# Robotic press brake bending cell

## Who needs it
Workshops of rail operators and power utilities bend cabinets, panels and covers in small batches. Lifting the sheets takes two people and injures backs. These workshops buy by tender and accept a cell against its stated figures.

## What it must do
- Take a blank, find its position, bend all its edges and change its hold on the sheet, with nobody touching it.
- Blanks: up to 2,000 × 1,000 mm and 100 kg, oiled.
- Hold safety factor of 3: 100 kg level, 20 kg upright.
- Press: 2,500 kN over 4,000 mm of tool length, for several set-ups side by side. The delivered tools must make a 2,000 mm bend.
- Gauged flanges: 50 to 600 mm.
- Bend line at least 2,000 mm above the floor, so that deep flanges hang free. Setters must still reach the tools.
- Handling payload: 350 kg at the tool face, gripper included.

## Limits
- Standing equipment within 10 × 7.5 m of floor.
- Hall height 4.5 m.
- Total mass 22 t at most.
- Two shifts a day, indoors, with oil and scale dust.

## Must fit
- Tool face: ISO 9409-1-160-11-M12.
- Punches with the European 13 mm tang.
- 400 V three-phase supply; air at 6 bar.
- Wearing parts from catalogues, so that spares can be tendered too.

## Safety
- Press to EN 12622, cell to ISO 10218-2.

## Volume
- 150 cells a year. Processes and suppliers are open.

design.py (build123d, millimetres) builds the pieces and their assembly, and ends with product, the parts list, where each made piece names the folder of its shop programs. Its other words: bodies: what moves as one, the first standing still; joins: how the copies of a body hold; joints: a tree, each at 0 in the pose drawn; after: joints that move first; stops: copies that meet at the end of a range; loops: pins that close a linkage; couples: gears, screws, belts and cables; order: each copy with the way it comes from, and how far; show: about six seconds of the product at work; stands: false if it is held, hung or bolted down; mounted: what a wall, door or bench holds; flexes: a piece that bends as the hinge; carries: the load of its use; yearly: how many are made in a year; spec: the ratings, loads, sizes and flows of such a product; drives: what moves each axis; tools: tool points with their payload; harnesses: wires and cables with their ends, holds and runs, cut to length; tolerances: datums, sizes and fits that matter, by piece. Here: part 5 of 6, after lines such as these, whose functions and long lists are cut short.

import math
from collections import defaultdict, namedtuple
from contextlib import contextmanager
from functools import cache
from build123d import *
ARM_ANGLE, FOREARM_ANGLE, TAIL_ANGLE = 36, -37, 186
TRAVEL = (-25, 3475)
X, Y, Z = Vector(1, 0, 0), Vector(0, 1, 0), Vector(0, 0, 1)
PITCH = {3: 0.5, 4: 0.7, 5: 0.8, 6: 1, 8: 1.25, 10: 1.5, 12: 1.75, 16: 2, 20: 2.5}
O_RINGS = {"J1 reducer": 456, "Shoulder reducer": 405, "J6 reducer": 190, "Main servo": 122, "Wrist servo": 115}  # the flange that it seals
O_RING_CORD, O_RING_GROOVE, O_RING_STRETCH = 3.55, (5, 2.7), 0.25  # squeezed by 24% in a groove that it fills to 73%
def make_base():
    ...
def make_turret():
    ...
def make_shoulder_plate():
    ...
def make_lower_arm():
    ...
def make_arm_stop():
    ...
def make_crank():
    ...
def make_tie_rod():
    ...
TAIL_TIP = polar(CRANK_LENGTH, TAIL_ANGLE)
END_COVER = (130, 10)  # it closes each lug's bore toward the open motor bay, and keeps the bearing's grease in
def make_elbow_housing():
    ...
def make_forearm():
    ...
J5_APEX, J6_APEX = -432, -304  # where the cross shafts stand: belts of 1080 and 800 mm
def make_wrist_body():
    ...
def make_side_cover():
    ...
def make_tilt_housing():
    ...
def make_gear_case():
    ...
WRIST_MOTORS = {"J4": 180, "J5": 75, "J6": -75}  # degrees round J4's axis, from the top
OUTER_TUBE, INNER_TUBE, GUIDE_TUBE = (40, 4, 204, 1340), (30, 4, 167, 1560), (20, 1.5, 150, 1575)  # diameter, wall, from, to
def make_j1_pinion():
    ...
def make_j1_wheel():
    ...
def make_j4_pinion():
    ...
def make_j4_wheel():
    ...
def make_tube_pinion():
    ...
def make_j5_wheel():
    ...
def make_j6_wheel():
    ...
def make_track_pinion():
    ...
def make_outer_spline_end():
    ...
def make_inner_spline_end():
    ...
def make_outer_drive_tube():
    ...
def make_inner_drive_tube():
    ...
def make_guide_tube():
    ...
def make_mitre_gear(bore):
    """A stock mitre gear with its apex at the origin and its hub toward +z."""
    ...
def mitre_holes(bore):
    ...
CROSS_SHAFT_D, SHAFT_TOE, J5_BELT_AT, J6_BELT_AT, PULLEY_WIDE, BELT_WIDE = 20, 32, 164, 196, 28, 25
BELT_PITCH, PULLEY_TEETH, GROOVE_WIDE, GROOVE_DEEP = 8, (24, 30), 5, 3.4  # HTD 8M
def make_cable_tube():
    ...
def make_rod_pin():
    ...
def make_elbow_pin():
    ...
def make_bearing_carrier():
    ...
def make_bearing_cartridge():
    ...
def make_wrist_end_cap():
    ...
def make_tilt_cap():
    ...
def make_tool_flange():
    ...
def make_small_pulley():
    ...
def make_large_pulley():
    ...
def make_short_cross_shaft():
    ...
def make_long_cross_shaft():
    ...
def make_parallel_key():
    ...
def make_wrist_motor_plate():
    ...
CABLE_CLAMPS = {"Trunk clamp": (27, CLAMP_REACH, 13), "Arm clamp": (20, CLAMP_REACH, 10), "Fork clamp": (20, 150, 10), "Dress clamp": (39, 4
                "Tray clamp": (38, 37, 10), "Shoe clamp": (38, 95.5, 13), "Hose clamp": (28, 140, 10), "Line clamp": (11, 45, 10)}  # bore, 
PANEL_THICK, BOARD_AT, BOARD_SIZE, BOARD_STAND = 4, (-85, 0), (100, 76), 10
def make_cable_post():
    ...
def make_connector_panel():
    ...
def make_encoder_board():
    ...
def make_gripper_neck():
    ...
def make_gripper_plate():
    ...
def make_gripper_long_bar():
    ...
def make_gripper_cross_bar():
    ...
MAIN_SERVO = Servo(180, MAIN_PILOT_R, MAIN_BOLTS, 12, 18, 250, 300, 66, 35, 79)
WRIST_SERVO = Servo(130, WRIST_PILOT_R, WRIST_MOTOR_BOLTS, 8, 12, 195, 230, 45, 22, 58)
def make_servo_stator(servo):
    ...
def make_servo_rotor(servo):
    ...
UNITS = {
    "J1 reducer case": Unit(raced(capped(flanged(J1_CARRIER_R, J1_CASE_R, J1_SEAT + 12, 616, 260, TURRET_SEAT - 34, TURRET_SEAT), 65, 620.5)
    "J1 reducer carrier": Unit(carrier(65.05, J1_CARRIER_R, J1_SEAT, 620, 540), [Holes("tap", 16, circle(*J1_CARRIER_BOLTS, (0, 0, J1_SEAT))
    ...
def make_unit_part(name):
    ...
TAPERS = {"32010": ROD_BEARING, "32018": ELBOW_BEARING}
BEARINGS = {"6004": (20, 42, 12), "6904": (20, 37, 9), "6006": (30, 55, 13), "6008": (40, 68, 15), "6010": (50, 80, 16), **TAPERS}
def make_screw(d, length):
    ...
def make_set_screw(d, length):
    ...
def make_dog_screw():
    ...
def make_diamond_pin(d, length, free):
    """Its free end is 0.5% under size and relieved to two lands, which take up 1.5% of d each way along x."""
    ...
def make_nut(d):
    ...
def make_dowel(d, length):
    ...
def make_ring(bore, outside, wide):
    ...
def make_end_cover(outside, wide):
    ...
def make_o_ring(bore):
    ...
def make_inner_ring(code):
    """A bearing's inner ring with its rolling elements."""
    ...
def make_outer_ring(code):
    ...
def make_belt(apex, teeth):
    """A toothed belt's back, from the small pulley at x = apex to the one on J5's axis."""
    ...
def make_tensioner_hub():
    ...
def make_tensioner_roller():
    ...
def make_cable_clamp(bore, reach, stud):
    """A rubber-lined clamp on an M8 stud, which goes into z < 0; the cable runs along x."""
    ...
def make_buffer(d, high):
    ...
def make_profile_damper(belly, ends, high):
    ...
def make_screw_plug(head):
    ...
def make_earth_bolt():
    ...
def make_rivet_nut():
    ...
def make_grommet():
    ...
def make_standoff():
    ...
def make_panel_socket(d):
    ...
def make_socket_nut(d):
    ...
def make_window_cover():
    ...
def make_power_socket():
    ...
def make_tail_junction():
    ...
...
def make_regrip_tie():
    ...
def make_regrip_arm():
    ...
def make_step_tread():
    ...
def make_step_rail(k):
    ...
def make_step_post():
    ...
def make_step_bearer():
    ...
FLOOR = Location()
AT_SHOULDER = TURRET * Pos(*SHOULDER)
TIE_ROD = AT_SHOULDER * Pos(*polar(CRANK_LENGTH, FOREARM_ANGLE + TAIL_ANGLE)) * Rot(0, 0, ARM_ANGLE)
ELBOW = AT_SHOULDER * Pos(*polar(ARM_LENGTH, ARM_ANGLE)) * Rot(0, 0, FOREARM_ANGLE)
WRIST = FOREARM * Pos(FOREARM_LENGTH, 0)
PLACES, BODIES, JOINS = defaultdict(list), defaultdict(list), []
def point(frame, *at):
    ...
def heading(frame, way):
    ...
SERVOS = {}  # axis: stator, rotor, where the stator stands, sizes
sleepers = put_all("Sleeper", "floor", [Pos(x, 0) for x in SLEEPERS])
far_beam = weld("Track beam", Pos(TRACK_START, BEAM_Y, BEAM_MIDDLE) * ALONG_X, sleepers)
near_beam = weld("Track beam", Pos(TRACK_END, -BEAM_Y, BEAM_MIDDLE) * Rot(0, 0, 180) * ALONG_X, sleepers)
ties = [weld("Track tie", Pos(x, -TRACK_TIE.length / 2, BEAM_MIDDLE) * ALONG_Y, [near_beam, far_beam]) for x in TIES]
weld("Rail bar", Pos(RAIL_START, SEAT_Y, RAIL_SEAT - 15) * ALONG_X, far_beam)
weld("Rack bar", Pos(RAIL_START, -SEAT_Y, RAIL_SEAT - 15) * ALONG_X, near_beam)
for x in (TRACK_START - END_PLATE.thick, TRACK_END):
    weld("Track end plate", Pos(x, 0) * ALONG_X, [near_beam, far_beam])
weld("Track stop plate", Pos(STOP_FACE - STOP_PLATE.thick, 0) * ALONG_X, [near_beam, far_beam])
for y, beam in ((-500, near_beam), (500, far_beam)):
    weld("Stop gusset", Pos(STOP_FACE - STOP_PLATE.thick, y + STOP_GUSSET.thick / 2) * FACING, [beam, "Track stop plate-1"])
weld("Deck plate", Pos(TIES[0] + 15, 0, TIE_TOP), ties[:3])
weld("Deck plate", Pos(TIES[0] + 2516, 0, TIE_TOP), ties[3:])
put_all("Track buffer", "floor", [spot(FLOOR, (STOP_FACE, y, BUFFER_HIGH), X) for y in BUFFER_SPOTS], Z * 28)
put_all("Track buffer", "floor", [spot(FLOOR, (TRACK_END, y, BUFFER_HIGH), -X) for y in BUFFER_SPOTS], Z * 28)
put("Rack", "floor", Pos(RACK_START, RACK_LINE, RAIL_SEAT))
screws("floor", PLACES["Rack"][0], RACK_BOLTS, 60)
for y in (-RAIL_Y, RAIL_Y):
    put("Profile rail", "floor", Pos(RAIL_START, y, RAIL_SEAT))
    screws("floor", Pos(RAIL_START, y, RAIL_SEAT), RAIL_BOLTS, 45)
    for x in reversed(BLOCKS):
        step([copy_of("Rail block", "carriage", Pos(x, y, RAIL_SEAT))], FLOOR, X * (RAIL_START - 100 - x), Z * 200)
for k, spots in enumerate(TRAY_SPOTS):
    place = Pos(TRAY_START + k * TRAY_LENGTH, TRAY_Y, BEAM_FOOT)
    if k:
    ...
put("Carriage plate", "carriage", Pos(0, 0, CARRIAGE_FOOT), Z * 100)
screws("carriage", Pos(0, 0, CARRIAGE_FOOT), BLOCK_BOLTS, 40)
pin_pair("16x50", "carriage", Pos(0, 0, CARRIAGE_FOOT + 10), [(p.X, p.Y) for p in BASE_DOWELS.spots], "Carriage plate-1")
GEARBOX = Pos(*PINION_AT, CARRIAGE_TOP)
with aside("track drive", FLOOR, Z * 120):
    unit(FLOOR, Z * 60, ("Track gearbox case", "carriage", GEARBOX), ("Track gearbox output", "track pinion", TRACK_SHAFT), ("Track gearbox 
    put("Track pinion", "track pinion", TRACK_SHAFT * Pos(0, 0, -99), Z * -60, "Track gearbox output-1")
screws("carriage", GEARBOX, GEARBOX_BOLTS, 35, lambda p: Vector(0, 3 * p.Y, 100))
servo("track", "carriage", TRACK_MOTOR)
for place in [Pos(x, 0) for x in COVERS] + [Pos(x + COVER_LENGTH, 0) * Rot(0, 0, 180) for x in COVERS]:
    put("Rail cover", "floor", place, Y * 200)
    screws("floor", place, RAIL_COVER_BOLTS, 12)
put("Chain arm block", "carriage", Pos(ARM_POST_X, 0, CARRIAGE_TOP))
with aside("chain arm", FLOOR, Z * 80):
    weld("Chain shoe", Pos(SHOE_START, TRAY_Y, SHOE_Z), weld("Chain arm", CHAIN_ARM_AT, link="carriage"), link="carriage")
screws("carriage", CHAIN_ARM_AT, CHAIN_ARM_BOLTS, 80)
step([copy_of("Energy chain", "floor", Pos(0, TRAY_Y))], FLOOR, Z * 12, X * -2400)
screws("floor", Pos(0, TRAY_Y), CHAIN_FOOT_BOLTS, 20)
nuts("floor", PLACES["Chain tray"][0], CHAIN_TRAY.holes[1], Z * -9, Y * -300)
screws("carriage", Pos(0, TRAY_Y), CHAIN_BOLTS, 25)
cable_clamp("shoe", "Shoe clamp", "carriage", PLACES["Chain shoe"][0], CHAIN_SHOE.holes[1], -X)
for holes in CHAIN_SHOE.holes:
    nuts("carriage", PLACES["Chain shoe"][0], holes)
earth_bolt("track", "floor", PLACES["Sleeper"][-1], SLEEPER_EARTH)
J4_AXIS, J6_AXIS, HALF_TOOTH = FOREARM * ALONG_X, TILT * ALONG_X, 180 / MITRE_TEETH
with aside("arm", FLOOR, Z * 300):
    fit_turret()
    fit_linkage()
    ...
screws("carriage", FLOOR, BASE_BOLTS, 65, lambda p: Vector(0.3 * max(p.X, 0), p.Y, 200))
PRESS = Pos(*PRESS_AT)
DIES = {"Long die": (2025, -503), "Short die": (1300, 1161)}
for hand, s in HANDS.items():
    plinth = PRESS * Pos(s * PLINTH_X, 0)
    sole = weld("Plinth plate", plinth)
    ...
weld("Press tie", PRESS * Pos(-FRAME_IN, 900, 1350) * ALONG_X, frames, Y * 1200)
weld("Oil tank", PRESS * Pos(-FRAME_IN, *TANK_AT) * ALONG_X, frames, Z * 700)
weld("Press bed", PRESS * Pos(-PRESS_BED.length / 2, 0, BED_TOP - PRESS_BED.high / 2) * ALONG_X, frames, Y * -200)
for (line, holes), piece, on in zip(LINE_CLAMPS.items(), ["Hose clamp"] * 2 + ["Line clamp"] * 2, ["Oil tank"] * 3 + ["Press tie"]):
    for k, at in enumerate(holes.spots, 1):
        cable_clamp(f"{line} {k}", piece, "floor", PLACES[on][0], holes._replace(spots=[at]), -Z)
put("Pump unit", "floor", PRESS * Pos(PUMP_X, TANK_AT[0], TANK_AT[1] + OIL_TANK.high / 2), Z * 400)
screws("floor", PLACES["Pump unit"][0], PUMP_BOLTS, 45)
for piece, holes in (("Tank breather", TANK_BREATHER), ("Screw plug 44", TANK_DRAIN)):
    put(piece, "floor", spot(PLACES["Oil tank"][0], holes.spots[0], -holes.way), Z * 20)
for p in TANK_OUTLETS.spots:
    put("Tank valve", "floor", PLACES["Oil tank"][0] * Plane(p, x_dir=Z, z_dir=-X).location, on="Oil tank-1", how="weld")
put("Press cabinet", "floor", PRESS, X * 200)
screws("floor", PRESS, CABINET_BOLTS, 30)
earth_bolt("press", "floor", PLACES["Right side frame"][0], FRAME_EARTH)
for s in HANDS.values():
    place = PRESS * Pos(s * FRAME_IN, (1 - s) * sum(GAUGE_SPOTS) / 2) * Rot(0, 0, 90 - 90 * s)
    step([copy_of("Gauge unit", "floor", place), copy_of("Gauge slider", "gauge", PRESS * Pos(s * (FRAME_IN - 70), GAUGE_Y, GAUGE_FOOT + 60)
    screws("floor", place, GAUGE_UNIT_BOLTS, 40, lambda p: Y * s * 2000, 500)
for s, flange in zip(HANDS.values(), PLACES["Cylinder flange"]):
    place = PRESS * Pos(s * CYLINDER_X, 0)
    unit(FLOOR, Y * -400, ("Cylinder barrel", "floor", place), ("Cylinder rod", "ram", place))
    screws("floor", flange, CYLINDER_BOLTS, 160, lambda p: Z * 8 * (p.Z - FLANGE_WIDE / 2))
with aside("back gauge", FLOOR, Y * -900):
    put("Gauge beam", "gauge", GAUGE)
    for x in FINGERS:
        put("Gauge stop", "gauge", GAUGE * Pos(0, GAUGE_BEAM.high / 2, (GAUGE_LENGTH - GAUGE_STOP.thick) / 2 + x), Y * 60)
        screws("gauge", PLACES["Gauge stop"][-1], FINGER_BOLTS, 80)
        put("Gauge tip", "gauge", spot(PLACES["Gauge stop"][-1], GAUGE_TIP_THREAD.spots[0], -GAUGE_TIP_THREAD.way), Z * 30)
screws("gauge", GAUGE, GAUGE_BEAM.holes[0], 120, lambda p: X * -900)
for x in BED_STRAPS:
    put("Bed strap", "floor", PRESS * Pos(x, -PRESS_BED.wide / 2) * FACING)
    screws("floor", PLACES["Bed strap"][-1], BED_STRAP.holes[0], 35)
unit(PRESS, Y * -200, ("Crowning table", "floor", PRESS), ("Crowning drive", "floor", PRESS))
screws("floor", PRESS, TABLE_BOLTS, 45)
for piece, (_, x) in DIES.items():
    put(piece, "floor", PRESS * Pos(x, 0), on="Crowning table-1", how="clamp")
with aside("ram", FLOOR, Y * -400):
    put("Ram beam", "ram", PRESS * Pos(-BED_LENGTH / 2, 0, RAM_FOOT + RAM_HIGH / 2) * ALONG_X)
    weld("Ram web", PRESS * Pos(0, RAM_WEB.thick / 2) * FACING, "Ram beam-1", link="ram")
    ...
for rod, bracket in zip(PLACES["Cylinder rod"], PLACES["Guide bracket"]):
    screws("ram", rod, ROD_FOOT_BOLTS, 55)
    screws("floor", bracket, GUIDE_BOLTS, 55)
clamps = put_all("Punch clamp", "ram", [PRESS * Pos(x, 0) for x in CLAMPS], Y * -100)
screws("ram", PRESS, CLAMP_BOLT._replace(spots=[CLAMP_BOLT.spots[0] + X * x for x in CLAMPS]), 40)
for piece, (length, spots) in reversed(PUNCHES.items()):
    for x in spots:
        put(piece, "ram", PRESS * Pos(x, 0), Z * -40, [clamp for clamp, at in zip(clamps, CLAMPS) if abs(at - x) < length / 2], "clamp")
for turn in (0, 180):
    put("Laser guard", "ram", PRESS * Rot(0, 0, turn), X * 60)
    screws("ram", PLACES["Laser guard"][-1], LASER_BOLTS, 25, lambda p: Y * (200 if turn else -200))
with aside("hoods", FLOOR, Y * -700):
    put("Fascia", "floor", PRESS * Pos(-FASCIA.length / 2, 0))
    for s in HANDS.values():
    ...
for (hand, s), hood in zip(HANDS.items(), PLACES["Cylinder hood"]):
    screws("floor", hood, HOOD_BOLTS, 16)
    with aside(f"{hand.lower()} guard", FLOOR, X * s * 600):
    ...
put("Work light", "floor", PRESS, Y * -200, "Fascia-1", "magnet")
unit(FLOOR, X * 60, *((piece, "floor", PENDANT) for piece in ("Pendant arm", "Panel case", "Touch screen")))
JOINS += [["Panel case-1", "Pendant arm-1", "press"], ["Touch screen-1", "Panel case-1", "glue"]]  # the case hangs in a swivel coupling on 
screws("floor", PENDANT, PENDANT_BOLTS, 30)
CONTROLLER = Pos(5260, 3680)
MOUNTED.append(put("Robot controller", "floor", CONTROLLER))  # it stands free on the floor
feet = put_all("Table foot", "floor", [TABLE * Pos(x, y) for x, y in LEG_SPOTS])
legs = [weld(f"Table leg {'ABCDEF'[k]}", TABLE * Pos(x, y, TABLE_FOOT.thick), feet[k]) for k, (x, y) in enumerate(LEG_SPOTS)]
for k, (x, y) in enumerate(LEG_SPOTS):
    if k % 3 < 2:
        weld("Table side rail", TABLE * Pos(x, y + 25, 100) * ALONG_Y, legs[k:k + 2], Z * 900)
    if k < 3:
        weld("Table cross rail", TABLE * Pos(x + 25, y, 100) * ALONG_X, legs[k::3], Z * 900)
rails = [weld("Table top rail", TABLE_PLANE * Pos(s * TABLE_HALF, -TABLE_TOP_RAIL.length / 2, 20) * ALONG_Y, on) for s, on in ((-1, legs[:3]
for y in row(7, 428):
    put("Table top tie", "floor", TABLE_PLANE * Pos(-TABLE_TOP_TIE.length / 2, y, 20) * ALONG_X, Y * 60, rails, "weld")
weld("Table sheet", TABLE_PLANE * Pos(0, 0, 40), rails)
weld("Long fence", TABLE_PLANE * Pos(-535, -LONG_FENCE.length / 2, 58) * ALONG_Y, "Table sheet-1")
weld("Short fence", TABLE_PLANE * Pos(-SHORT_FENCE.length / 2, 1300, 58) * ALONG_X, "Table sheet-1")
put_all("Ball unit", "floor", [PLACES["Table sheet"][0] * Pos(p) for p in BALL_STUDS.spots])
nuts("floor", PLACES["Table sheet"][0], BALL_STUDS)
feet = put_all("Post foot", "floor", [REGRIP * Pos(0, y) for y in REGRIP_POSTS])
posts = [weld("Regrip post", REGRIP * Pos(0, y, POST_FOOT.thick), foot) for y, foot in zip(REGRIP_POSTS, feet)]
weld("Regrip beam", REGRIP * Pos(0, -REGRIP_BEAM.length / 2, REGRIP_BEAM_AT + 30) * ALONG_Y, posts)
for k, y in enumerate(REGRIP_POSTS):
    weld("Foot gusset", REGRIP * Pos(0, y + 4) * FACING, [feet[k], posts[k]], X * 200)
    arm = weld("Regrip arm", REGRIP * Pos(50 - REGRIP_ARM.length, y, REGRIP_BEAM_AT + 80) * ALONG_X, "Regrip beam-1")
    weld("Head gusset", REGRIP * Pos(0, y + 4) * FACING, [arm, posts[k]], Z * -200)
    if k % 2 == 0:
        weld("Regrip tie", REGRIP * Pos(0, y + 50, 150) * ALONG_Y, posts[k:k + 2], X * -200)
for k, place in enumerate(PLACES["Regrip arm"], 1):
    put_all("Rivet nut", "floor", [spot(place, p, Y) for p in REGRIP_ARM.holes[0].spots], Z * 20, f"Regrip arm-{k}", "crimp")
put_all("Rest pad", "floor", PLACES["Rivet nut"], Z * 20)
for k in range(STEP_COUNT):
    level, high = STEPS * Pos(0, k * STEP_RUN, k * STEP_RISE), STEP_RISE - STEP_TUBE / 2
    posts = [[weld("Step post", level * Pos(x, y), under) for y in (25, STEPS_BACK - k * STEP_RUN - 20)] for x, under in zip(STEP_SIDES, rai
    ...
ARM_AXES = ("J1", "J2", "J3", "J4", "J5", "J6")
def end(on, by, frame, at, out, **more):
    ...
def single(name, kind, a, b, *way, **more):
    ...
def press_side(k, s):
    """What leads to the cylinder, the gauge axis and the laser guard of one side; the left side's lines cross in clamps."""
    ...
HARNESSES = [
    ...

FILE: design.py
    *(single(name, kind, end(on, "lead", frame, at, Y), {"by": "open", "at": point(frame, at[0], at[1] + 200, 20), "out": [0, 0, 1]}, at[2] + 110, d=d, amps=amps)  # into the floor duct
      for name, kind, d, amps, on, frame, at in (("Press mains", "mains cable", 22, 40, "Press cabinet-1", PRESS, (1950, 1880, 1620)),
                                                 ("Controller mains", "mains cable", 22, 40, "Robot controller-1", CONTROLLER, (0, 520, 260)),
                                                 ("Controller trunk", "hybrid motor chain cable", 36, 18, "Robot controller-1", CONTROLLER, (-200, 520, 260)))),
    *press_side(1, 1), *press_side(2, -1),
]


# ---------------------------------------------------------------- the list of pieces
ORANGE, BLACK, WHITE, RED, STEEL = "#f2a024 paint", "#1c1d1f paint", "#e6e5e3 paint", "#a01a2c paint", "mild steel S235"


def made(material, finish, names):
    return {name: {"folder": name.lower().replace(" ", "_"), "material": material, "finish": finish} for name in names.split(", ")}


def thread(male, d, a, b, pitch=None):
    return {"male": male, "d": d, "pitch": pitch or PITCH[d], "from": point(FLOOR, a), "to": point(FLOOR, b)}


def bought(name, grams, finish="steel", holes=(), material="steel", threads=()):
    threads = [*threads, *(thread(False, h.d, p, p + h.way * h.depth) for h in holes if h.kind.startswith("tap") for p in h.spots)]
    return {"bought": name, "grams": grams, "finish": finish, "material": material, **({"threads": threads} if threads else {})}


def stud(d, length, pitch=None):
    return [thread(True, d, Vector(), Z * -length, pitch)]


def reducer(joint, name, grams, finish="steel"):
    parts = [part for part in UNITS if part.startswith(joint)]
    return {part: bought(name, g, finish if part == parts[0] else "steel", UNITS[part].holes) for part, g in zip(parts, grams)}


def standard(prefix, norm):
    return {name: {"bought": f"{norm} {name.split()[-1]}"} for name in PLACES if name.startswith(prefix)}


# The speeds are top speeds; the rated power is given at 1500 and 2000 rpm.
MAIN_MOTOR = "AC servo motor, 180 frame, 400 V 7.5 kW, 48 N m rated, 119 N m peak, 3500 rpm, with 24 V brake 72 N m and absolute encoder"
WRIST_MOTOR = "AC servo motor, 130 frame, 400 V 3 kW, 14.3 N m rated, 43 N m peak, 3000 rpm, with 24 V brake 20 N m and absolute encoder"
TRACK_GEARBOX, RAIL = "right-angle planetary gearbox, size 142, 10:1", "linear guide, size 45 profile rail with three flange blocks"
CYLINDER, GAUGE_AXIS = "hydraulic cylinder 280/265, stroke 200, 1250 kN, with servo, prefill and holding valves and scale", "ball screw linear axis with 750 W servo motor, stroke 630"
UNION, SCREEN = "rotary union with slip ring, 2 air ways and 8 circuits of 2 A", "CNC control panel, 24 inch touch screen on a pendant arm"
TENSIONER, RAM_GUIDE = "eccentric belt tension roller 47 x 30", "linear guide, size 45 profile rail with one flange block"
CROWNING = "wedge crowning table with die clamp and 400 V 370 W gear motor, 4000 mm"
PIECES = {
    **made("ductile iron", ORANGE, "Base, Turret, Shoulder plate, Lower arm, Crank, Tie rod, Elbow housing, Gear case, Tilt housing"),
    **made("aluminium A356", ORANGE, "Forearm, Wrist body, Side cover"),
    **made("case-hardening steel 16MnCr5", "steel", "J1 pinion, J1 wheel, J4 pinion, J4 wheel, Tube pinion, J5 wheel, J6 wheel, Track pinion"),
    **made("alloy steel 42CrMo4", "steel", "Short cross shaft, Long cross shaft"),
    **made("steel C45", "steel", "Outer drive tube, Inner drive tube, Outer spline end, Inner spline end, Cable tube, Tool flange"),
    **made("alloy steel 42CrMo4", ORANGE, "Rod pin, Elbow pin, Arm stop"),
    **made("aluminium 6061-T6", "aluminium", "Bearing carrier, Bearing cartridge, Small pulley, Large pulley, Guide tube, Gripper plate, Gripper long bar, Gripper cross bar, Gauge beam"),
    **made("aluminium 6061-T6", ORANGE, "Wrist end cap, Tilt cap, Wrist motor plate"),
    **made("aluminium 6061-T6", BLACK, "Gripper neck"),
    **made(STEEL, ORANGE, "Connector panel, Cable post, Carriage plate, Rail cover"),
    **made(STEEL, BLACK, "Window cover, Track end plate, Sleeper, Track beam, Rail bar, Rack bar, Track tie, Track stop plate, Stop gusset, Deck plate, Chain tray, Chain arm block, Chain arm, Chain shoe"),
    **made(STEEL, WHITE, "Plinth plate, Plinth web, Plinth end, Plinth rib, Press tie, Oil tank, Guide bracket"),
    **made("structural steel S355", WHITE, "Right side frame, Left side frame, Frame heel, Cylinder flange, Press bed, Ram beam, Ram web, Ram pad"),
    **made(STEEL, WHITE, "Cylinder hood, Hood lid, Rod guard, Fascia, Fascia end, Hood stay, Bed strap"),
    **made(STEEL, RED, "Right side guard, Left side guard, Guard shelf, Gauge stop"),
    **made("acrylic", "#2f86c8 plastic", "Guard window"), "Smoked window": {"folder": "guard_window", "material": "acrylic", "finish": "#3a3436 plastic"},
    **made(STEEL, BLACK, "Table foot, Table side rail, Table cross rail, Table top rail, Table top tie, Table sheet, Long fence, Short fence"),
    **made(STEEL, BLACK, "Table leg A, Table leg B, Table leg C, Table leg D, Table leg E, Table leg F"),
    **made(STEEL, BLACK, "Post foot, Regrip post, Foot gusset, Head gusset, Regrip beam, Regrip tie, Regrip arm"),
    **made(STEEL, "#a9b0c2 paint", "Step tread, Step post, Step bearer, Step rail A, Step rail B, Step rail C, Step rail D"),
    **made("FR4", "green", "Encoder board"),
    # Cap screws are of class 12.9. Screws, studs and plugs go in with thread lock, which also seals the threads that open into grease or oil.
    **standard("Screw M", "ISO4762"), **standard("Set screw", "ISO4026"), **standard("Dowel", "ISO2338"), **standard("Nut M6", "ISO4032"), **standard("Nut M8", "ISO4032"), **standard("Nut M16", "ISO4035"),
    "Dog screw": bought("set screw with dog point ISO 4028 M8x12", 3, threads=stud(8, 8)),
    **{f"Diamond pin {size}": bought(f"diamond locating pin {size}", g) for size, g in (("16x50", 70), ("12x24", 18), ("8x28", 10))},
    **{f"Shim {size}": bought(f"shim ring DIN 988 {size}", g) for size, g in (("90x110x1", 25), ("50x62x1", 8))},
    **{f"Spacer {size}": bought(f"steel spacer sleeve {size}", g) for size, g in (("20x25x3", 4), ("20x25x6", 8), ("20x25x35", 48), ("8x18x14", 22), ("8x18x46", 73))},
    "Tensioner hub": bought(TENSIONER, 170), "Tensioner roller": bought(TENSIONER, 110),
    "Earth bolt": bought("earthing bolt M8 with toothed washer and nut", 28, "brass", material="brass", threads=stud(8, 12)),
    "Rivet nut": bought("knurled blind rivet nut M10, thin head", 8, "zinc steel", threads=[thread(False, 10, Vector(), Z * -17)]),
    **{f"Bearing {code} {ring} ring": bought(f"{'taper roller' if code in TAPERS else 'sealed ball'} bearing {code}, {bore} x {outside} x {wide}", round((outside ** 2 - bore ** 2) * wide * 0.0022))
       for code, (bore, outside, wide) in BEARINGS.items() for ring in ("outer", "inner")},
    **reducer("J1", "hollow cycloidal reducer with main bearings, size 500C, 47:1, 4900 N m", (72000, 78000, 6000)),
    **reducer("Shoulder", "cycloidal reducer with main bearings, size 1200, 316:1, 11760 N m", (62000, 94000, 3500)),
    **reducer("J4", "hollow cycloidal reducer with main bearings, size 200C, 52:1, 1960 N m", (22000, 31000, 2600)),
    **reducer("J5", "cycloidal reducer with main bearings and hollow input, size 160E, 81:1, 1600 N m", (12500, 13000, 900), ORANGE),
    **reducer("J6", "cycloidal reducer with main bearings, size 110E, 81:1, 1080 N m", (7500, 10500, 600), ORANGE),
    "Main servo stator": bought(MAIN_MOTOR, 23000, BLACK), "Main servo rotor": bought(MAIN_MOTOR, 10000),
    "Wrist servo stator": bought(WRIST_MOTOR, 9500, BLACK), "Wrist servo rotor": bought(WRIST_MOTOR, 3800),
    "Track gearbox case": bought(TRACK_GEARBOX, 19000, BLACK, [GEARBOX_THREADS]), "Track gearbox output": bought(TRACK_GEARBOX, 3200), "Track gearbox input": bought(TRACK_GEARBOX, 2400),
    "Profile rail": bought(RAIL, 54600), "Rail block": bought(RAIL, 2800, holes=[BLOCK_THREADS]),
    "Rack": bought("gear rack C45, module 4, 40 x 40, four joined lengths of 80 teeth, 1005 mm each", 44000),
    "Energy chain": bought("energy chain, inside 248 x 50, bend radius 200, 42 links", 11000, "black plastic", material="PA6-GF30"),
    "Mitre gear 20": bought("hardened mitre gear, module 3, 26 teeth, bore 20 with keyway", 520, holes=mitre_holes(CROSS_SHAFT_D)),
    **{f"Mitre gear {bore}": bought(f"hardened mitre gear, module 3, 26 teeth, bore {bore}", 500, holes=mitre_holes(bore)) for bore in (INNER_TUBE[0], OUTER_TUBE[0])},
    "J5 belt": bought("timing belt HTD 1080-8M-25", 150, "black rubber", material="rubber"), "J6 belt": bought("timing belt HTD 800-8M-25", 110, "black rubber", material="rubber"),
    "Parallel key": bought("parallel key DIN 6885 A 6x6x20", 5),
    **{f"Shaft seal {size}": bought(f"radial shaft seal {size} NBR", g, "black rubber", material="rubber NBR") for size, g in (("100x120x12", 70), ("110x140x12", 110), ("62x80x7", 25))},
    **{f"Bush {size}": bought(f"PTFE-lined plain bush {size}", g, "bronze", material="bronze") for size, g in (("20x22x20", 10), ("30x32x25", 19))},
    **{f"O-ring {bore}": bought(f"O-ring {bore} x {O_RING_CORD} NBR", round(bore / 25), "black rubber", material="rubber NBR") for bore in O_RINGS.values()},
    "End cover": bought("sealing end cover 130 x 10, steel with NBR rim", 130, "black rubber", material="rubber NBR"),
    "Grommet": bought("cable grommet 36 x 11", 25, "black rubber", material="rubber NBR"),
    "Track buffer": bought("co-polyester profile damper 90 x 80 with M16 screw, stroke 38, 1200 J in an emergency stop", 400, "black plastic", material="TPE", threads=stud(16, 24)),
    **{piece: bought(f"polyurethane buffer {size} with M10 stud", g, finish, material="rubber", threads=stud(10, 15))
       for piece, size, g, finish in (("Arm buffer", "50 x 68", 160, "black rubber"), ("Rest pad", "70 x 20", 100, "#c9c4bd plastic"))},
    **{f"Screw plug {head}": bought(f"screw plug M20 with captive seal, head {head}", g, "blackened steel", threads=stud(20, 14)) for head, g in ((44, 120), (68, 250))},
    **{piece: bought(f"rubber-lined cable clamp {bore} on an M8 stud", round(40 + 1.2 * reach), "zinc steel", threads=stud(8, length)) for piece, (bore, reach, length) in CABLE_CLAMPS.items()},
    "Standoff": bought("hexagon standoff M3 x 10", 2, "brass", material="brass", threads=[*stud(3, 3), thread(False, 3, Z * BOARD_STAND, Z * 2)]),
    "Power socket": bought("modular heavy-duty connector 690 V, size 24B bulkhead housing, 42 contacts, those of the main motors for 40 A", 420, "grey paint", material="aluminium"),
    "Signal socket": bought("M23 panel socket, 17 poles", 60, "nickel", material="brass", threads=stud(20, 16, 1.5)),
    "Tool socket": bought("M12 panel socket, 8 poles", 35, "nickel", material="brass", threads=stud(16, 16, 1.5)),
    "Air bulkhead": bought("push-in bulkhead union for 8 mm hose", 35, "nickel", material="brass", threads=stud(16, 16, 1.5)),
    **{f"Socket nut M{d}": bought(f"lock nut M{d} x 1.5", 7, "nickel", material="brass", threads=[thread(False, d, Vector(), Z * 4, 1.5)]) for d in (16, 20)},
    "Tail junction": bought("dress pack outlet with conduit gland", 900, BLACK, material="aluminium"),
    "Rotary union stator": bought(UNION, 2000, BLACK, material="aluminium"), "Rotary union rotor": bought(UNION, 3800, BLACK, material="aluminium"),
    "Vacuum ejector": bought("compact vacuum ejector with 24 V valve and vacuum switch", 260, BLACK, material="aluminium"),
    "Suction cup": bought("bellows suction cup 110 mm on a spring plunger M16", 450, "aluminium", material="aluminium", threads=stud(16, 56)),
    "Cylinder barrel": bought(CYLINDER, 330000, "dark grey paint", [CYLINDER_THREADS]), "Cylinder rod": bought(CYLINDER, 210000, "chrome"),
    "Ram rail": bought(RAM_GUIDE, 3950), "Ram block": bought(RAM_GUIDE, 2800, holes=[BLOCK_THREADS]),
    "Tank valve": bought("suction line shut-off valve DN50 with weld flange", 2400),
    "Tank breather": bought("breather filter M20", 90, "black plastic", threads=stud(20, 12)),
    "Gauge unit": bought(GAUGE_AXIS, 24000, "dark grey paint", material="aluminium"), "Gauge slider": bought(GAUGE_AXIS, 5000, holes=[GAUGE_THREAD]),
    "Gauge tip": bought("hardened hexagon rest button 17 x 20 with M10 stud", 49, "blackened steel", threads=stud(10, 16)),
    "Crowning table": bought(CROWNING, 450000, "#a9772f paint"), "Crowning drive": bought(CROWNING, 16000, BLACK),
    "Laser guard": bought("press brake laser guard head 24 V on its slide bracket", 6500, "aluminium", material="aluminium"),
    "Work light": bought("LED machine light 24 V 40 W with magnet feet, 2500 mm", 1800, "#fff3d6 plastic", material="aluminium"),
    "Long die": bought("press brake V die, 24 mm opening, 2025 mm", 225000, "#d8d9dc paint"), "Short die": bought("press brake V die, 24 mm opening, 1300 mm", 145000, "#7c3a2c paint"),
    "Long punch": bought("press brake punch, European tang, 1150 mm", 36000, "#b98a2c paint"), "Short punch": bought("press brake punch, European tang, 835 mm", 26000, "#b98a2c paint"),
    "Punch clamp": bought("quick-release punch clamp, 150 mm", 16000, "blackened steel"),
    "Pump unit": bought("hydraulic pump unit 400 V 18.5 kW, 55 l/min at 205 bar, with relief valve, return filter and filler", 160000, "dark grey paint"),
    "Press cabinet": bought("press switch cabinet with isolator, fuses and stop relay", 180000, WHITE),
    "Pendant arm": bought(SCREEN, 26000, WHITE, material="aluminium"), "Panel case": bought(SCREEN, 12000, BLACK, material="aluminium"),
    "Touch screen": bought(SCREEN, 2200, "#aebfd2 plastic", material="glass"),

    "Robot controller": bought("robot controller cabinet with isolator, breakers, stop button and seven servo drives, 400 V", 180000, "#c4c6c9 paint"),
    "Ball unit": bought("ball transfer unit 24 x 20, ball 15, with M8 stud", 55, threads=stud(8, 12)),
}

if __name__ == "__main__":
    assembly = Compound(children=[
        *[place * make_sleeper() for place in PLACES["Sleeper"]],  # Sleeper
        *[place * make_track_beam() for place in PLACES["Track beam"]],  # Track beam
        *[place * make_track_tie() for place in PLACES["Track tie"]],  # Track tie
        *[place * make_rail_bar() for place in PLACES["Rail bar"]],  # Rail bar
        *[place * make_rack_bar() for place in PLACES["Rack bar"]],  # Rack bar
        *[place * make_track_end_plate() for place in PLACES["Track end plate"]],  # Track end plate
        *[place * make_track_stop_plate() for place in PLACES["Track stop plate"]],  # Track stop plate
        *[place * make_stop_gusset() for place in PLACES["Stop gusset"]],  # Stop gusset
        *[place * make_deck_plate() for place in PLACES["Deck plate"]],  # Deck plate
        *[place * make_profile_damper(*TRACK_BUFFER) for place in PLACES["Track buffer"]],  # Track buffer
        *[place * make_rack() for place in PLACES["Rack"]],  # Rack
        *[place * make_screw(10, 60) for place in PLACES["Screw M10x60"]],  # Screw M10x60
        *[place * make_profile_rail(RAIL_HOLES, RAIL_PITCH / 2) for place in PLACES["Profile rail"]],  # Profile rail
        *[place * make_screw(12, 45) for place in PLACES["Screw M12x45"]],  # Screw M12x45
        *[place * make_rail_block() for place in PLACES["Rail block"]],  # Rail block
        *[place * make_chain_tray() for place in PLACES["Chain tray"]],  # Chain tray
        *[place * make_cable_clamp(*CABLE_CLAMPS["Tray clamp"]) for place in PLACES["Tray clamp"]],  # Tray clamp
        *[place * make_nut(8) for place in PLACES["Nut M8"]],  # Nut M8
        *[place * make_screw(6, 16) for place in PLACES["Screw M6x16"]],  # Screw M6x16
        *[place * make_carriage_plate() for place in PLACES["Carriage plate"]],  # Carriage plate
        *[place * make_screw(12, 40) for place in PLACES["Screw M12x40"]],  # Screw M12x40
        *[place * make_dowel(16, 50) for place in PLACES["Dowel 16x50"]],  # Dowel 16x50
        *[place * make_diamond_pin(16, 50, 20) for place in PLACES["Diamond pin 16x50"]],  # Diamond pin 16x50
        *[place * make_track_gearbox_case() for place in PLACES["Track gearbox case"]],  # Track gearbox case
        *[place * make_track_gearbox_output() for place in PLACES["Track gearbox output"]],  # Track gearbox output
        *[place * make_track_gearbox_input() for place in PLACES["Track gearbox input"]],  # Track gearbox input
        *[place * make_track_pinion() for place in PLACES["Track pinion"]],  # Track pinion
        *[place * make_screw(10, 35) for place in PLACES["Screw M10x35"]],  # Screw M10x35
        *[place * make_servo_stator(MAIN_SERVO) for place in PLACES["Main servo stator"]],  # Main servo stator
        *[place * make_servo_rotor(MAIN_SERVO) for place in PLACES["Main servo rotor"]],  # Main servo rotor
        *[place * make_rail_cover() for place in PLACES["Rail cover"]],  # Rail cover
        *[place * make_screw(6, 12) for place in PLACES["Screw M6x12"]],  # Screw M6x12
        *[place * make_chain_arm_block() for place in PLACES["Chain arm block"]],  # Chain arm block
        *[place * make_chain_arm() for place in PLACES["Chain arm"]],  # Chain arm
        *[place * make_chain_shoe() for place in PLACES["Chain shoe"]],  # Chain shoe
        *[place * make_screw(12, 80) for place in PLACES["Screw M12x80"]],  # Screw M12x80
        *[place * make_energy_chain() for place in PLACES["Energy chain"]],  # Energy chain
        *[place * make_screw(6, 20) for place in PLACES["Screw M6x20"]],  # Screw M6x20
        *[place * make_nut(6) for place in PLACES["Nut M6"]],  # Nut M6
        *[place * make_screw(8, 25) for place in PLACES["Screw M8x25"]],  # Screw M8x25
        *[place * make_cable_clamp(*CABLE_CLAMPS["Shoe clamp"]) for place in PLACES["Shoe clamp"]],  # Shoe clamp
        *[place * make_earth_bolt() for place in PLACES["Earth bolt"]],  # Earth bolt
        *[place * make_turret() for place in PLACES["Turret"]],  # Turret
        *[place * make_ring(100, 120, 12) for place in PLACES["Shaft seal 100x120x12"]],  # Shaft seal 100x120x12
        *[place * make_unit_part("J1 reducer case") for place in PLACES["J1 reducer case"]],  # J1 reducer case
        *[place * make_unit_part("J1 reducer carrier") for place in PLACES["J1 reducer carrier"]],  # J1 reducer carrier
        *[place * make_unit_part("J1 reducer centre gear") for place in PLACES["J1 reducer centre gear"]],  # J1 reducer centre gear
        *[place * make_j1_wheel() for place in PLACES["J1 wheel"]],  # J1 wheel
        *[place * make_o_ring(456) for place in PLACES["O-ring 456"]],  # O-ring 456
        *[place * make_screw(16, 60) for place in PLACES["Screw M16x60"]],  # Screw M16x60
        *[place * make_set_screw(8, 10) for place in PLACES["Set screw M8x10"]],  # Set screw M8x10
        *[place * make_base() for place in PLACES["Base"]],  # Base
        *[place * make_cable_tube() for place in PLACES["Cable tube"]],  # Cable tube
        *[place * make_screw_plug(44) for place in PLACES["Screw plug 44"]],  # Screw plug 44
        *[place * make_cable_clamp(*CABLE_CLAMPS["Trunk clamp"]) for place in PLACES["Trunk clamp"]],  # Trunk clamp
        *[place * make_o_ring(122) for place in PLACES["O-ring 122"]],  # O-ring 122
        *[place * make_j1_pinion() for place in PLACES["J1 pinion"]],  # J1 pinion
        *[place * make_set_screw(6, 8) for place in PLACES["Set screw M6x8"]],  # Set screw M6x8
        *[place * make_cable_post() for place in PLACES["Cable post"]],  # Cable post
        *[place * make_screw(8, 20) for place in PLACES["Screw M8x20"]],  # Screw M8x20
        *[place * make_buffer(50, 68) for place in PLACES["Arm buffer"]],  # Arm buffer
        *[place * make_grommet() for place in PLACES["Grommet"]],  # Grommet
        *[place * make_unit_part("Shoulder reducer case") for place in PLACES["Shoulder reducer case"]],  # Shoulder reducer case
        *[place * make_unit_part("Shoulder reducer carrier") for place in PLACES["Shoulder reducer carrier"]],  # Shoulder reducer carrier
        *[place * make_unit_part("Shoulder reducer input gear") for place in PLACES["Shoulder reducer input gear"]],  # Shoulder reducer input gear
        *[place * make_lower_arm() for place in PLACES["Lower arm"]],  # Lower arm
        *[place * make_cable_clamp(*CABLE_CLAMPS["Arm clamp"]) for place in PLACES["Arm clamp"]],  # Arm clamp
        *[place * make_cable_clamp(*CABLE_CLAMPS["Fork clamp"]) for place in PLACES["Fork clamp"]],  # Fork clamp
        *[place * make_screw(20, 160) for place in PLACES["Screw M20x160"]],  # Screw M20x160
        *[place * make_o_ring(405) for place in PLACES["O-ring 405"]],  # O-ring 405
        *[place * make_shoulder_plate() for place in PLACES["Shoulder plate"]],  # Shoulder plate
        *[place * make_screw(12, 70) for place in PLACES["Screw M12x70"]],  # Screw M12x70
        *[place * make_crank() for place in PLACES["Crank"]],  # Crank
        *[place * make_arm_stop() for place in PLACES["Arm stop"]],  # Arm stop
        *[place * make_screw(20, 120) for place in PLACES["Screw M20x120"]],  # Screw M20x120
        *[place * make_elbow_housing() for place in PLACES["Elbow housing"]],  # Elbow housing
        *[place * make_end_cover(*END_COVER) for place in PLACES["End cover"]],  # End cover
        *[place * make_outer_ring("32018") for place in PLACES["Bearing 32018 outer ring"]],  # Bearing 32018 outer ring
        *[place * make_inner_ring("32018") for place in PLACES["Bearing 32018 inner ring"]],  # Bearing 32018 inner ring
        *[place * make_ring(90.2, 110, 1) for place in PLACES["Shim 90x110x1"]],  # Shim 90x110x1
        *[place * make_ring(110, 140, 12) for place in PLACES["Shaft seal 110x140x12"]],  # Shaft seal 110x140x12
        *[place * make_tail_junction() for place in PLACES["Tail junction"]],  # Tail junction
        *[place * make_elbow_pin() for place in PLACES["Elbow pin"]],  # Elbow pin
        *[place * make_screw(8, 30) for place in PLACES["Screw M8x30"]],  # Screw M8x30
        *[place * make_tie_rod() for place in PLACES["Tie rod"]],  # Tie rod
        *[place * make_outer_ring("32010") for place in PLACES["Bearing 32010 outer ring"]],  # Bearing 32010 outer ring
        *[place * make_inner_ring("32010") for place in PLACES["Bearing 32010 inner ring"]],  # Bearing 32010 inner ring
        *[place * make_ring(50.2, 62, 1) for place in PLACES["Shim 50x62x1"]],  # Shim 50x62x1
        *[place * make_ring(62, 80, 7) for place in PLACES["Shaft seal 62x80x7"]],  # Shaft seal 62x80x7
        *[place * make_rod_pin() for place in PLACES["Rod pin"]],  # Rod pin
        *[place * make_gear_case() for place in PLACES["Gear case"]],  # Gear case
        *[place * make_unit_part("J4 reducer case") for place in PLACES["J4 reducer case"]],  # J4 reducer case
        *[place * make_unit_part("J4 reducer carrier") for place in PLACES["J4 reducer carrier"]],  # J4 reducer carrier
        *[place * make_unit_part("J4 reducer centre gear") for place in PLACES["J4 reducer centre gear"]],  # J4 reducer centre gear
        *[place * make_screw(16, 90) for place in PLACES["Screw M16x90"]],  # Screw M16x90
        *[place * make_j4_wheel() for place in PLACES["J4 wheel"]],  # J4 wheel
        *[place * make_outer_ring("6010") for place in PLACES["Bearing 6010 outer ring"]],  # Bearing 6010 outer ring
        *[place * make_inner_ring("6010") for place in PLACES["Bearing 6010 inner ring"]],  # Bearing 6010 inner ring
        *[place * make_j5_wheel() for place in PLACES["J5 wheel"]],  # J5 wheel
        *[place * make_wrist_motor_plate() for place in PLACES["Wrist motor plate"]],  # Wrist motor plate
        *[place * make_outer_ring("6008") for place in PLACES["Bearing 6008 outer ring"]],  # Bearing 6008 outer ring
        *[place * make_inner_ring("6008") for place in PLACES["Bearing 6008 inner ring"]],  # Bearing 6008 inner ring
        *[place * make_j6_wheel() for place in PLACES["J6 wheel"]],  # J6 wheel
        *[place * make_dowel(8, 28) for place in PLACES["Dowel 8x28"]],  # Dowel 8x28
        *[place * make_diamond_pin(8, 28, 14) for place in PLACES["Diamond pin 8x28"]],  # Diamond pin 8x28
        *[place * make_screw(8, 35) for place in PLACES["Screw M8x35"]],  # Screw M8x35
        *[place * make_screw(10, 30) for place in PLACES["Screw M10x30"]],  # Screw M10x30
        *[place * make_cable_clamp(*CABLE_CLAMPS["Dress clamp"]) for place in PLACES["Dress clamp"]],  # Dress clamp
        *[place * make_o_ring(115) for place in PLACES["O-ring 115"]],  # O-ring 115
        *[place * make_servo_stator(WRIST_SERVO) for place in PLACES["Wrist servo stator"]],  # Wrist servo stator
        *[place * make_servo_rotor(WRIST_SERVO) for place in PLACES["Wrist servo rotor"]],  # Wrist servo rotor
        *[place * make_j4_pinion() for place in PLACES["J4 pinion"]],  # J4 pinion
        *[place * make_tube_pinion() for place in PLACES["Tube pinion"]],  # Tube pinion
        *[place * make_wrist_body() for place in PLACES["Wrist body"]],  # Wrist body
        *[place * make_outer_ring("6006") for place in PLACES["Bearing 6006 outer ring"]],  # Bearing 6006 outer ring
        *[place * make_inner_ring("6006") for place in PLACES["Bearing 6006 inner ring"]],  # Bearing 6006 inner ring
        *[place * make_inner_drive_tube() for place in PLACES["Inner drive tube"]],  # Inner drive tube
        *[place * make_inner_spline_end() for place in PLACES["Inner spline end"]],  # Inner spline end
        *[place * make_ring(20.08, 21.9, 20) for place in PLACES["Bush 20x22x20"]],  # Bush 20x22x20
        *[place * make_mitre_gear(30) for place in PLACES["Mitre gear 30"]],  # Mitre gear 30
        *[place * make_dog_screw() for place in PLACES["Dog screw"]],  # Dog screw
        *[place * make_bearing_carrier() for place in PLACES["Bearing carrier"]],  # Bearing carrier
        *[place * make_outer_drive_tube() for place in PLACES["Outer drive tube"]],  # Outer drive tube
        *[place * make_outer_spline_end() for place in PLACES["Outer spline end"]],  # Outer spline end
        *[place * make_ring(30.08, 31.9, 25) for place in PLACES["Bush 30x32x25"]],  # Bush 30x32x25
        *[place * make_mitre_gear(40) for place in PLACES["Mitre gear 40"]],  # Mitre gear 40
        *[place * make_wrist_end_cap() for place in PLACES["Wrist end cap"]],  # Wrist end cap
        *[place * make_guide_tube() for place in PLACES["Guide tube"]],  # Guide tube
        *[place * make_cable_clamp(*CABLE_CLAMPS["Wrist clamp"]) for place in PLACES["Wrist clamp"]],  # Wrist clamp
        *[place * make_bearing_cartridge() for place in PLACES["Bearing cartridge"]],  # Bearing cartridge
        *[place * make_outer_ring("6004") for place in PLACES["Bearing 6004 outer ring"]],  # Bearing 6004 outer ring
        *[place * make_inner_ring("6004") for place in PLACES["Bearing 6004 inner ring"]],  # Bearing 6004 inner ring
        *[place * make_short_cross_shaft() for place in PLACES["Short cross shaft"]],  # Short cross shaft
        *[place * make_parallel_key() for place in PLACES["Parallel key"]],  # Parallel key
        *[place * make_mitre_gear(20) for place in PLACES["Mitre gear 20"]],  # Mitre gear 20
        *[place * make_ring(20.2, 25, 3) for place in PLACES["Spacer 20x25x3"]],  # Spacer 20x25x3
        *[place * make_small_pulley() for place in PLACES["Small pulley"]],  # Small pulley
        *[place * make_long_cross_shaft() for place in PLACES["Long cross shaft"]],  # Long cross shaft
        *[place * make_ring(20.2, 25, 35) for place in PLACES["Spacer 20x25x35"]],  # Spacer 20x25x35
        *[place * make_unit_part("J5 reducer case") for place in PLACES["J5 reducer case"]],  # J5 reducer case
        *[place * make_unit_part("J5 reducer carrier") for place in PLACES["J5 reducer carrier"]],  # J5 reducer carrier
        *[place * make_unit_part("J5 reducer input gear") for place in PLACES["J5 reducer input gear"]],  # J5 reducer input gear
        *[place * make_screw(10, 45) for place in PLACES["Screw M10x45"]],  # Screw M10x45
        *[place * make_outer_ring("6904") for place in PLACES["Bearing 6904 outer ring"]],  # Bearing 6904 outer ring
        *[place * make_inner_ring("6904") for place in PLACES["Bearing 6904 inner ring"]],  # Bearing 6904 inner ring
        *[place * make_belt(J5_APEX, PULLEY_TEETH[1]) for place in PLACES["J5 belt"]],  # J5 belt
        *[place * make_large_pulley() for place in PLACES["Large pulley"]],  # Large pulley
        *[place * make_tilt_housing() for place in PLACES["Tilt housing"]],  # Tilt housing
        *[place * make_screw(12, 35) for place in PLACES["Screw M12x35"]],  # Screw M12x35
        *[place * make_ring(20.2, 25, 6) for place in PLACES["Spacer 20x25x6"]],  # Spacer 20x25x6
        *[place * make_belt(J6_APEX, PULLEY_TEETH[0]) for place in PLACES["J6 belt"]],  # J6 belt
        *[place * make_ring(8.2, 18, 14) for place in PLACES["Spacer 8x18x14"]],  # Spacer 8x18x14
        *[place * make_tensioner_hub() for place in PLACES["Tensioner hub"]],  # Tensioner hub
        *[place * make_tensioner_roller() for place in PLACES["Tensioner roller"]],  # Tensioner roller
        *[place * make_screw(8, 50) for place in PLACES["Screw M8x50"]],  # Screw M8x50
        *[place * make_ring(8.2, 18, 46) for place in PLACES["Spacer 8x18x46"]],  # Spacer 8x18x46
        *[place * make_screw(8, 80) for place in PLACES["Screw M8x80"]],  # Screw M8x80
        *[place * make_unit_part("J6 reducer case") for place in PLACES["J6 reducer case"]],  # J6 reducer case
        *[place * make_unit_part("J6 reducer carrier") for place in PLACES["J6 reducer carrier"]],  # J6 reducer carrier
        *[place * make_unit_part("J6 reducer input gear") for place in PLACES["J6 reducer input gear"]],  # J6 reducer input gear
        *[place * make_o_ring(190) for place in PLACES["O-ring 190"]],  # O-ring 190
        *[place * make_tool_flange() for place in PLACES["Tool flange"]],  # Tool flange
        *[place * make_tilt_cap() for place in PLACES["Tilt cap"]],  # Tilt cap
        *[place * make_side_cover() for place in PLACES["Side cover"]],  # Side cover
        *[place * make_screw(6, 40) for place in PLACES["Screw M6x40"]],  # Screw M6x40
        *[place * make_screw_plug(68) for place in PLACES["Screw plug 68"]],  # Screw plug 68
        *[place * make_forearm() for place in PLACES["Forearm"]],  # Forearm
        *[place * make_window_cover() for place in PLACES["Window cover"]],  # Window cover
        *[place * make_connector_panel() for place in PLACES["Connector panel"]],  # Connector panel
        *[place * make_power_socket() for place in PLACES["Power socket"]],  # Power socket
        *[place * make_screw(4, 10) for place in PLACES["Screw M4x10"]],  # Screw M4x10
        *[place * make_panel_socket(20) for place in PLACES["Signal socket"]],  # Signal socket
        *[place * make_socket_nut(20) for place in PLACES["Socket nut M20"]],  # Socket nut M20
        *[place * make_panel_socket(16) for place in PLACES["Tool socket"]],  # Tool socket
        *[place * make_socket_nut(16) for place in PLACES["Socket nut M16"]],  # Socket nut M16
        *[place * make_panel_socket(16) for place in PLACES["Air bulkhead"]],  # Air bulkhead
        *[place * make_standoff() for place in PLACES["Standoff"]],  # Standoff
        *[place * make_encoder_board() for place in PLACES["Encoder board"]],  # Encoder board
        *[place * make_screw(3, 6) for place in PLACES["Screw M3x6"]],  # Screw M3x6
        *[place * make_diamond_pin(12, 24, 11) for place in PLACES["Diamond pin 12x24"]],  # Diamond pin 12x24
        *[place * make_dowel(10, 80) for place in PLACES["Dowel 10x80"]],  # Dowel 10x80
        *[place * make_unit_part("Rotary union stator") for place in PLACES["Rotary union stator"]],  # Rotary union stator
        *[place * make_unit_part("Rotary union rotor") for place in PLACES["Rotary union rotor"]],  # Rotary union rotor
        *[place * make_gripper_neck() for place in PLACES["Gripper neck"]],  # Gripper neck
        *[place * make_gripper_plate() for place in PLACES["Gripper plate"]],  # Gripper plate
        *[place * make_vacuum_ejector() for place in PLACES["Vacuum ejector"]],  # Vacuum ejector
        *[place * make_gripper_long_bar() for place in PLACES["Gripper long bar"]],  # Gripper long bar
        *[place * make_screw(8, 65) for place in PLACES["Screw M8x65"]],  # Screw M8x65
        *[place * make_gripper_cross_bar() for place in PLACES["Gripper cross bar"]],  # Gripper cross bar
        *[place * make_suction_cup() for place in PLACES["Suction cup"]],  # Suction cup
        *[place * make_nut(16) for place in PLACES["Nut M16"]],  # Nut M16
        *[place * make_screw(8, 90) for place in PLACES["Screw M8x90"]],  # Screw M8x90
        *[place * make_screw(20, 65) for place in PLACES["Screw M20x65"]],  # Screw M20x65
        *[place * make_plinth_plate() for place in PLACES["Plinth plate"]],  # Plinth plate
        *[place * make_plinth_web() for place in PLACES["Plinth web"]],  # Plinth web
        *[place * make_plinth_end() for place in PLACES["Plinth end"]],  # Plinth end
        *[place * make_plinth_rib() for place in PLACES["Plinth rib"]],  # Plinth rib
        *[place * make_right_side_frame() for place in PLACES["Right side frame"]],  # Right side frame
        *[place * make_frame_heel() for place in PLACES["Frame heel"]],  # Frame heel
        *[place * make_cylinder_flange() for place in PLACES["Cylinder flange"]],  # Cylinder flange
        *[place * make_guide_bracket() for place in PLACES["Guide bracket"]],  # Guide bracket
        *[place * make_hood_stay() for place in PLACES["Hood stay"]],  # Hood stay
        *[place * make_left_side_frame() for place in PLACES["Left side frame"]],  # Left side frame
        *[place * make_press_tie() for place in PLACES["Press tie"]],  # Press tie
        *[place * make_oil_tank() for place in PLACES["Oil tank"]],  # Oil tank
        *[place * make_press_bed() for place in PLACES["Press bed"]],  # Press bed
        *[place * make_cable_clamp(*CABLE_CLAMPS["Hose clamp"]) for place in PLACES["Hose clamp"]],  # Hose clamp
        *[place * make_cable_clamp(*CABLE_CLAMPS["Line clamp"]) for place in PLACES["Line clamp"]],  # Line clamp
        *[place * make_pump_unit() for place in PLACES["Pump unit"]],  # Pump unit
        *[place * make_tank_breather() for place in PLACES["Tank breather"]],  # Tank breather
        *[place * make_tank_valve() for place in PLACES["Tank valve"]],  # Tank valve
        *[place * make_press_cabinet() for place in PLACES["Press cabinet"]],  # Press cabinet
        *[place * make_screw(12, 30) for place in PLACES["Screw M12x30"]],  # Screw M12x30
        *[place * make_gauge_unit() for place in PLACES["Gauge unit"]],  # Gauge unit
        *[place * make_gauge_slider() for place in PLACES["Gauge slider"]],  # Gauge slider
        *[place * make_cylinder_barrel() for place in PLACES["Cylinder barrel"]],  # Cylinder barrel
        *[place * make_cylinder_rod() for place in PLACES["Cylinder rod"]],  # Cylinder rod
        *[place * make_gauge_beam() for place in PLACES["Gauge beam"]],  # Gauge beam
        *[place * make_gauge_stop() for place in PLACES["Gauge stop"]],  # Gauge stop
        *[place * make_gauge_tip() for place in PLACES["Gauge tip"]],  # Gauge tip
        *[place * make_screw(10, 80) for place in PLACES["Screw M10x80"]],  # Screw M10x80
        *[place * make_screw(12, 120) for place in PLACES["Screw M12x120"]],  # Screw M12x120
        *[place * make_bed_strap() for place in PLACES["Bed strap"]],  # Bed strap
        *[place * make_crowning_table() for place in PLACES["Crowning table"]],  # Crowning table
        *[place * make_crowning_drive() for place in PLACES["Crowning drive"]],  # Crowning drive
        *[place * make_die(DIES["Long die"][0]) for place in PLACES["Long die"]],  # Long die
        *[place * make_die(DIES["Short die"][0]) for place in PLACES["Short die"]],  # Short die
        *[place * make_ram_beam() for place in PLACES["Ram beam"]],  # Ram beam
        *[place * make_ram_web() for place in PLACES["Ram web"]],  # Ram web
        *[place * make_ram_pad() for place in PLACES["Ram pad"]],  # Ram pad
        *[place * make_profile_rail(*RAM_RAIL) for place in PLACES["Ram rail"]],  # Ram rail
        *[place * make_rail_block() for place in PLACES["Ram block"]],  # Ram block
        *[place * make_screw(16, 55) for place in PLACES["Screw M16x55"]],  # Screw M16x55
        *[place * make_screw(12, 55) for place in PLACES["Screw M12x55"]],  # Screw M12x55
        *[place * make_punch_clamp() for place in PLACES["Punch clamp"]],  # Punch clamp
        *[place * make_punch(PUNCHES["Long punch"][0]) for place in PLACES["Long punch"]],  # Long punch
        *[place * make_punch(PUNCHES["Short punch"][0]) for place in PLACES["Short punch"]],  # Short punch
        *[place * make_laser_guard() for place in PLACES["Laser guard"]],  # Laser guard
        *[place * make_fascia() for place in PLACES["Fascia"]],  # Fascia
        *[place * make_fascia_end() for place in PLACES["Fascia end"]],  # Fascia end
        *[place * make_cylinder_hood() for place in PLACES["Cylinder hood"]],  # Cylinder hood
        *[place * make_hood_lid() for place in PLACES["Hood lid"]],  # Hood lid
        *[place * make_rod_guard() for place in PLACES["Rod guard"]],  # Rod guard
        *[place * make_screw(8, 10) for place in PLACES["Screw M8x10"]],  # Screw M8x10
        *[place * make_screw(8, 16) for place in PLACES["Screw M8x16"]],  # Screw M8x16
        *[place * make_right_side_guard() for place in PLACES["Right side guard"]],  # Right side guard
        *[place * make_guard_shelf() for place in PLACES["Guard shelf"]],  # Guard shelf
        *[place * make_guard_window() for place in PLACES["Smoked window"]],  # Smoked window
        *[place * make_left_side_guard() for place in PLACES["Left side guard"]],  # Left side guard
        *[place * make_guard_window() for place in PLACES["Guard window"]],  # Guard window
        *[place * make_work_light() for place in PLACES["Work light"]],  # Work light
        *[place * make_pendant_arm() for place in PLACES["Pendant arm"]],  # Pendant arm
        *[place * make_panel_case() for place in PLACES["Panel case"]],  # Panel case
        *[place * make_touch_screen() for place in PLACES["Touch screen"]],  # Touch screen
        *[place * make_robot_controller() for place in PLACES["Robot controller"]],  # Robot controller
        *[place * make_table_foot() for place in PLACES["Table foot"]],  # Table foot
        *[place * make_table_leg(0) for place in PLACES["Table leg A"]],  # Table leg A
        *[place * make_table_leg(1) for place in PLACES["Table leg B"]],  # Table leg B
        *[place * make_table_leg(2) for place in PLACES["Table leg C"]],  # Table leg C
        *[place * make_table_leg(3) for place in PLACES["Table leg D"]],  # Table leg D
        *[place * make_table_leg(4) for place in PLACES["Table leg E"]],  # Table leg E
        *[place * make_table_leg(5) for place in PLACES["Table leg F"]],  # Table leg F
        *[place * make_table_side_rail() for place in PLACES["Table side rail"]],  # Table side rail
        *[place * make_table_cross_rail() for place in PLACES["Table cross rail"]],  # Table cross rail
        *[place * make_table_top_rail() for place in PLACES["Table top rail"]],  # Table top rail
        *[place * make_table_top_tie() for place in PLACES["Table top tie"]],  # Table top tie
        *[place * make_table_sheet() for place in PLACES["Table sheet"]],  # Table sheet
        *[place * make_long_fence() for place in PLACES["Long fence"]],  # Long fence
        *[place * make_short_fence() for place in PLACES["Short fence"]],  # Short fence
        *[place * make_ball_unit() for place in PLACES["Ball unit"]],  # Ball unit
        *[place * make_post_foot() for place in PLACES["Post foot"]],  # Post foot
        *[place * make_regrip_post() for place in PLACES["Regrip post"]],  # Regrip post
        *[place * make_regrip_beam() for place in PLACES["Regrip beam"]],  # Regrip beam
        *[place * make_foot_gusset() for place in PLACES["Foot gusset"]],  # Foot gusset
        *[place * make_regrip_arm() for place in PLACES["Regrip arm"]],  # Regrip arm
        *[place * make_head_gusset() for place in PLACES["Head gusset"]],  # Head gusset
        *[place * make_regrip_tie() for place in PLACES["Regrip tie"]],  # Regrip tie
        *[place * make_rivet_nut() for place in PLACES["Rivet nut"]],  # Rivet nut
        *[place * make_buffer(70, 20) for place in PLACES["Rest pad"]],  # Rest pad
        *[place * make_step_post() for place in PLACES["Step post"]],  # Step post
        *[place * make_step_rail(0) for place in PLACES["Step rail A"]],  # Step rail A
        *[place * make_step_bearer() for place in PLACES["Step bearer"]],  # Step bearer
        *[place * make_step_tread() for place in PLACES["Step tread"]],  # Step tread
        *[place * make_step_rail(1) for place in PLACES["Step rail B"]],  # Step rail B
        *[place * make_step_rail(2) for place in PLACES["Step rail C"]],  # Step rail C
        *[place * make_step_rail(3) for place in PLACES["Step rail D"]],  # Step rail D
    ])

# ---------------------------------------------------------------- joints and drives
REDUCTION = {"track": 10, "J1": 47, "J2": 316, "J3": 316, "J4": 52, "J5": 81, "J6": 81}
J5_DRAWN = -90 - FOREARM_ANGLE
TRAVEL_POSE = {"J1": 90, "J2": 63, "J3": 40, "J5": -40}  # the arm is raised and faces the press before it runs the whole track


def hinge(name, on, frame, moves=None, limits=None, drawn=0, after=()):
    """A hinge about the frame's z; its limits are the controller's, which holds the other axes meanwhile."""
    driven = {"range": [a - drawn for a in limits], "after": {axis: 0 for axis in ARM_AXES if axis != name} | dict(after)} if limits else {}
    return {"name": name, "type": "hinge", "on": on, "moves": moves or name, "at": point(frame), "axis": heading(frame, Z), **driven}


def slide(name, moves, at, axis, limits):
    return {"name": name, "type": "slide", "on": "floor", "moves": moves, "at": at, "axis": list(axis), "range": list(limits)}


def couple(follows, drive, ratio, *between, **more):
    return {"follows": follows, "drive": drive, **({"ratio": ratio} if ratio else {}), "between": list(between), **more}


def drive(axis, rated, peak, speed, **more):
    return {"joint": axis, "by": list(SERVOS[axis][:2]), "rated": rated, "peak": peak, "speed": speed, "brake": True, **more}

# One bend: seconds, then track, J1 to J6, ram and back gauge.
CYCLE = [(0.5, 300, 0, 23, 12, 0, -12, 0, 39, 570),  # lift off the track
         (0.9, 2100, 2.6, 10.4, 10.3, -4.8, -6.6, 4.8, 39, 570),  # over the squaring table
         (0.5, 2100, 2, 1.9, 1.7, -5.3, 2.1, 5.1, 39, 570),  # take the blank
         (0.6, 2100, 6, 60, 25, 0, -25, 30, 39, 300),  # draw it in
         (1.1, 2025, 90, 63, 39.5, 0, -39.5, 90, 39, 100),  # swing to the press
         (0.6, 2025, 90, 40.5, 38, 0, -38, 90, 0, 100),  # feed it to the gauge
         (0.4, 2025, 90, 40.5, 38, 0, -38, 90, -147, 100),  # pinch
         (0.8, 2025, 90, 25.5, 46.5, 0, -62.5, 90, -152, 260),  # bend to 131 degrees, the arm following the sheet
         (0.7, 2025, 90, 63, 45, 0, -45, 270, 39, 260),  # draw out, and turn it for the next bend
         (1.1, 1000, 0, 60, 25, 0, -25, 0, 0, 0),  # swing back
         (0.8, 0, 0, 0, 0, 0, 0, 0, 0, 0)]

product = {
    "name": "Robotic press brake bending cell",
    "yearly": 150,
    "pieces": PIECES,
    "bodies": dict(BODIES),
    "joins": JOINS,
    "joints": [
        slide("track", "carriage", [0, -RAIL_Y, RAIL_SEAT + 20], X, TRAVEL) | {"flexes": "Energy chain-1", "after": TRAVEL_POSE},  # the chain rolls on its link pins
        hinge("J1", "carriage", Pos(0, 0, 540), "turret", (-180, 180)),
        # J2 and J3 limit each other: the controller keeps 20 to 160 degrees between lower arm and forearm, and with 350 kg the lower arm at least 25 degrees above level. Each is given its whole range here
        hinge("J2", "turret", AT_SHOULDER * Pos(0, 0, 205), "lower arm", (5, 132), ARM_ANGLE, after={"J3": -20 - FOREARM_ANGLE}),
        hinge("J3", "turret", AT_SHOULDER * Pos(0, 0, -205), "crank", (-120, 20), FOREARM_ANGLE, after={"J2": 40 - ARM_ANGLE}),
        hinge("elbow", "lower arm", ELBOW), hinge("tie rod", "crank", TIE_ROD),
        hinge("J4", "elbow", J4_AXIS * Pos(0, 0, 320), "forearm", (-300, 300)),
        hinge("J5", "forearm", WRIST * Pos(0, 0, 120), "tilt", (-120, 120), J5_DRAWN),
        hinge("J6", "tilt", J6_AXIS * Pos(0, 0, 222), "flange", (-360, 360)),
        hinge("track pinion", "carriage", GEARBOX), hinge("J1 wheel", "turret", Pos(0, 0, 540)), hinge("J4 wheel", "elbow", J4_AXIS * Pos(0, 0, 320)),
        *(hinge(f"{axis} rotor", link, SERVOS[axis][2]) for axes, link in ((["track"], "carriage"), (["J1", "J2", "J3"], "turret"), (WRIST_MOTORS, "elbow")) for axis in axes),
        hinge("J5 wheel", "elbow", J4_AXIS * Pos(0, 0, 234)), hinge("J6 wheel", "elbow", J4_AXIS * Pos(0, 0, 172)),
        hinge("outer tube", "forearm", J4_AXIS * Pos(0, 0, OUTER_TUBE[3] - 50)), hinge("inner tube", "forearm", J4_AXIS * Pos(0, 0, INNER_TUBE[3] - 6)),
        hinge("J5 cross shaft", "forearm", WRIST * Pos(J5_APEX, 0, 115)), hinge("J6 cross shaft", "forearm", WRIST * Pos(J6_APEX, 0, 115)),
        hinge("J5 input", "forearm", WRIST * Pos(0, 0, 120)), hinge("J6 through shaft", "tilt", WRIST * Pos(0, 0, 120)), hinge("J6 input", "tilt", J6_AXIS * Pos(0, 0, 115)),
        slide("ram", "ram", point(PRESS, CYLINDER_X, 0, CYLINDER_FOOT), Z, STROKE),
        slide("back gauge", "gauge", point(PRESS, FRAME_IN - 70, GAUGE_Y, GAUGE_FOOT + 40), Y, GAUGE_TRAVEL),
    ],
    "loops": [{"between": ["tie rod", "elbow"], "at": point(ELBOW, *TAIL_TIP), "axis": heading(ELBOW, Z)},
              *({"between": pair, "at": point(J4_AXIS, d / 2 - 1, 0, start + 15), "axis": heading(J4_AXIS, Z)}
                for pair, (d, _, start, _) in ((["J5 wheel", "outer tube"], OUTER_TUBE), (["J6 wheel", "inner tube"], INNER_TUBE)))],
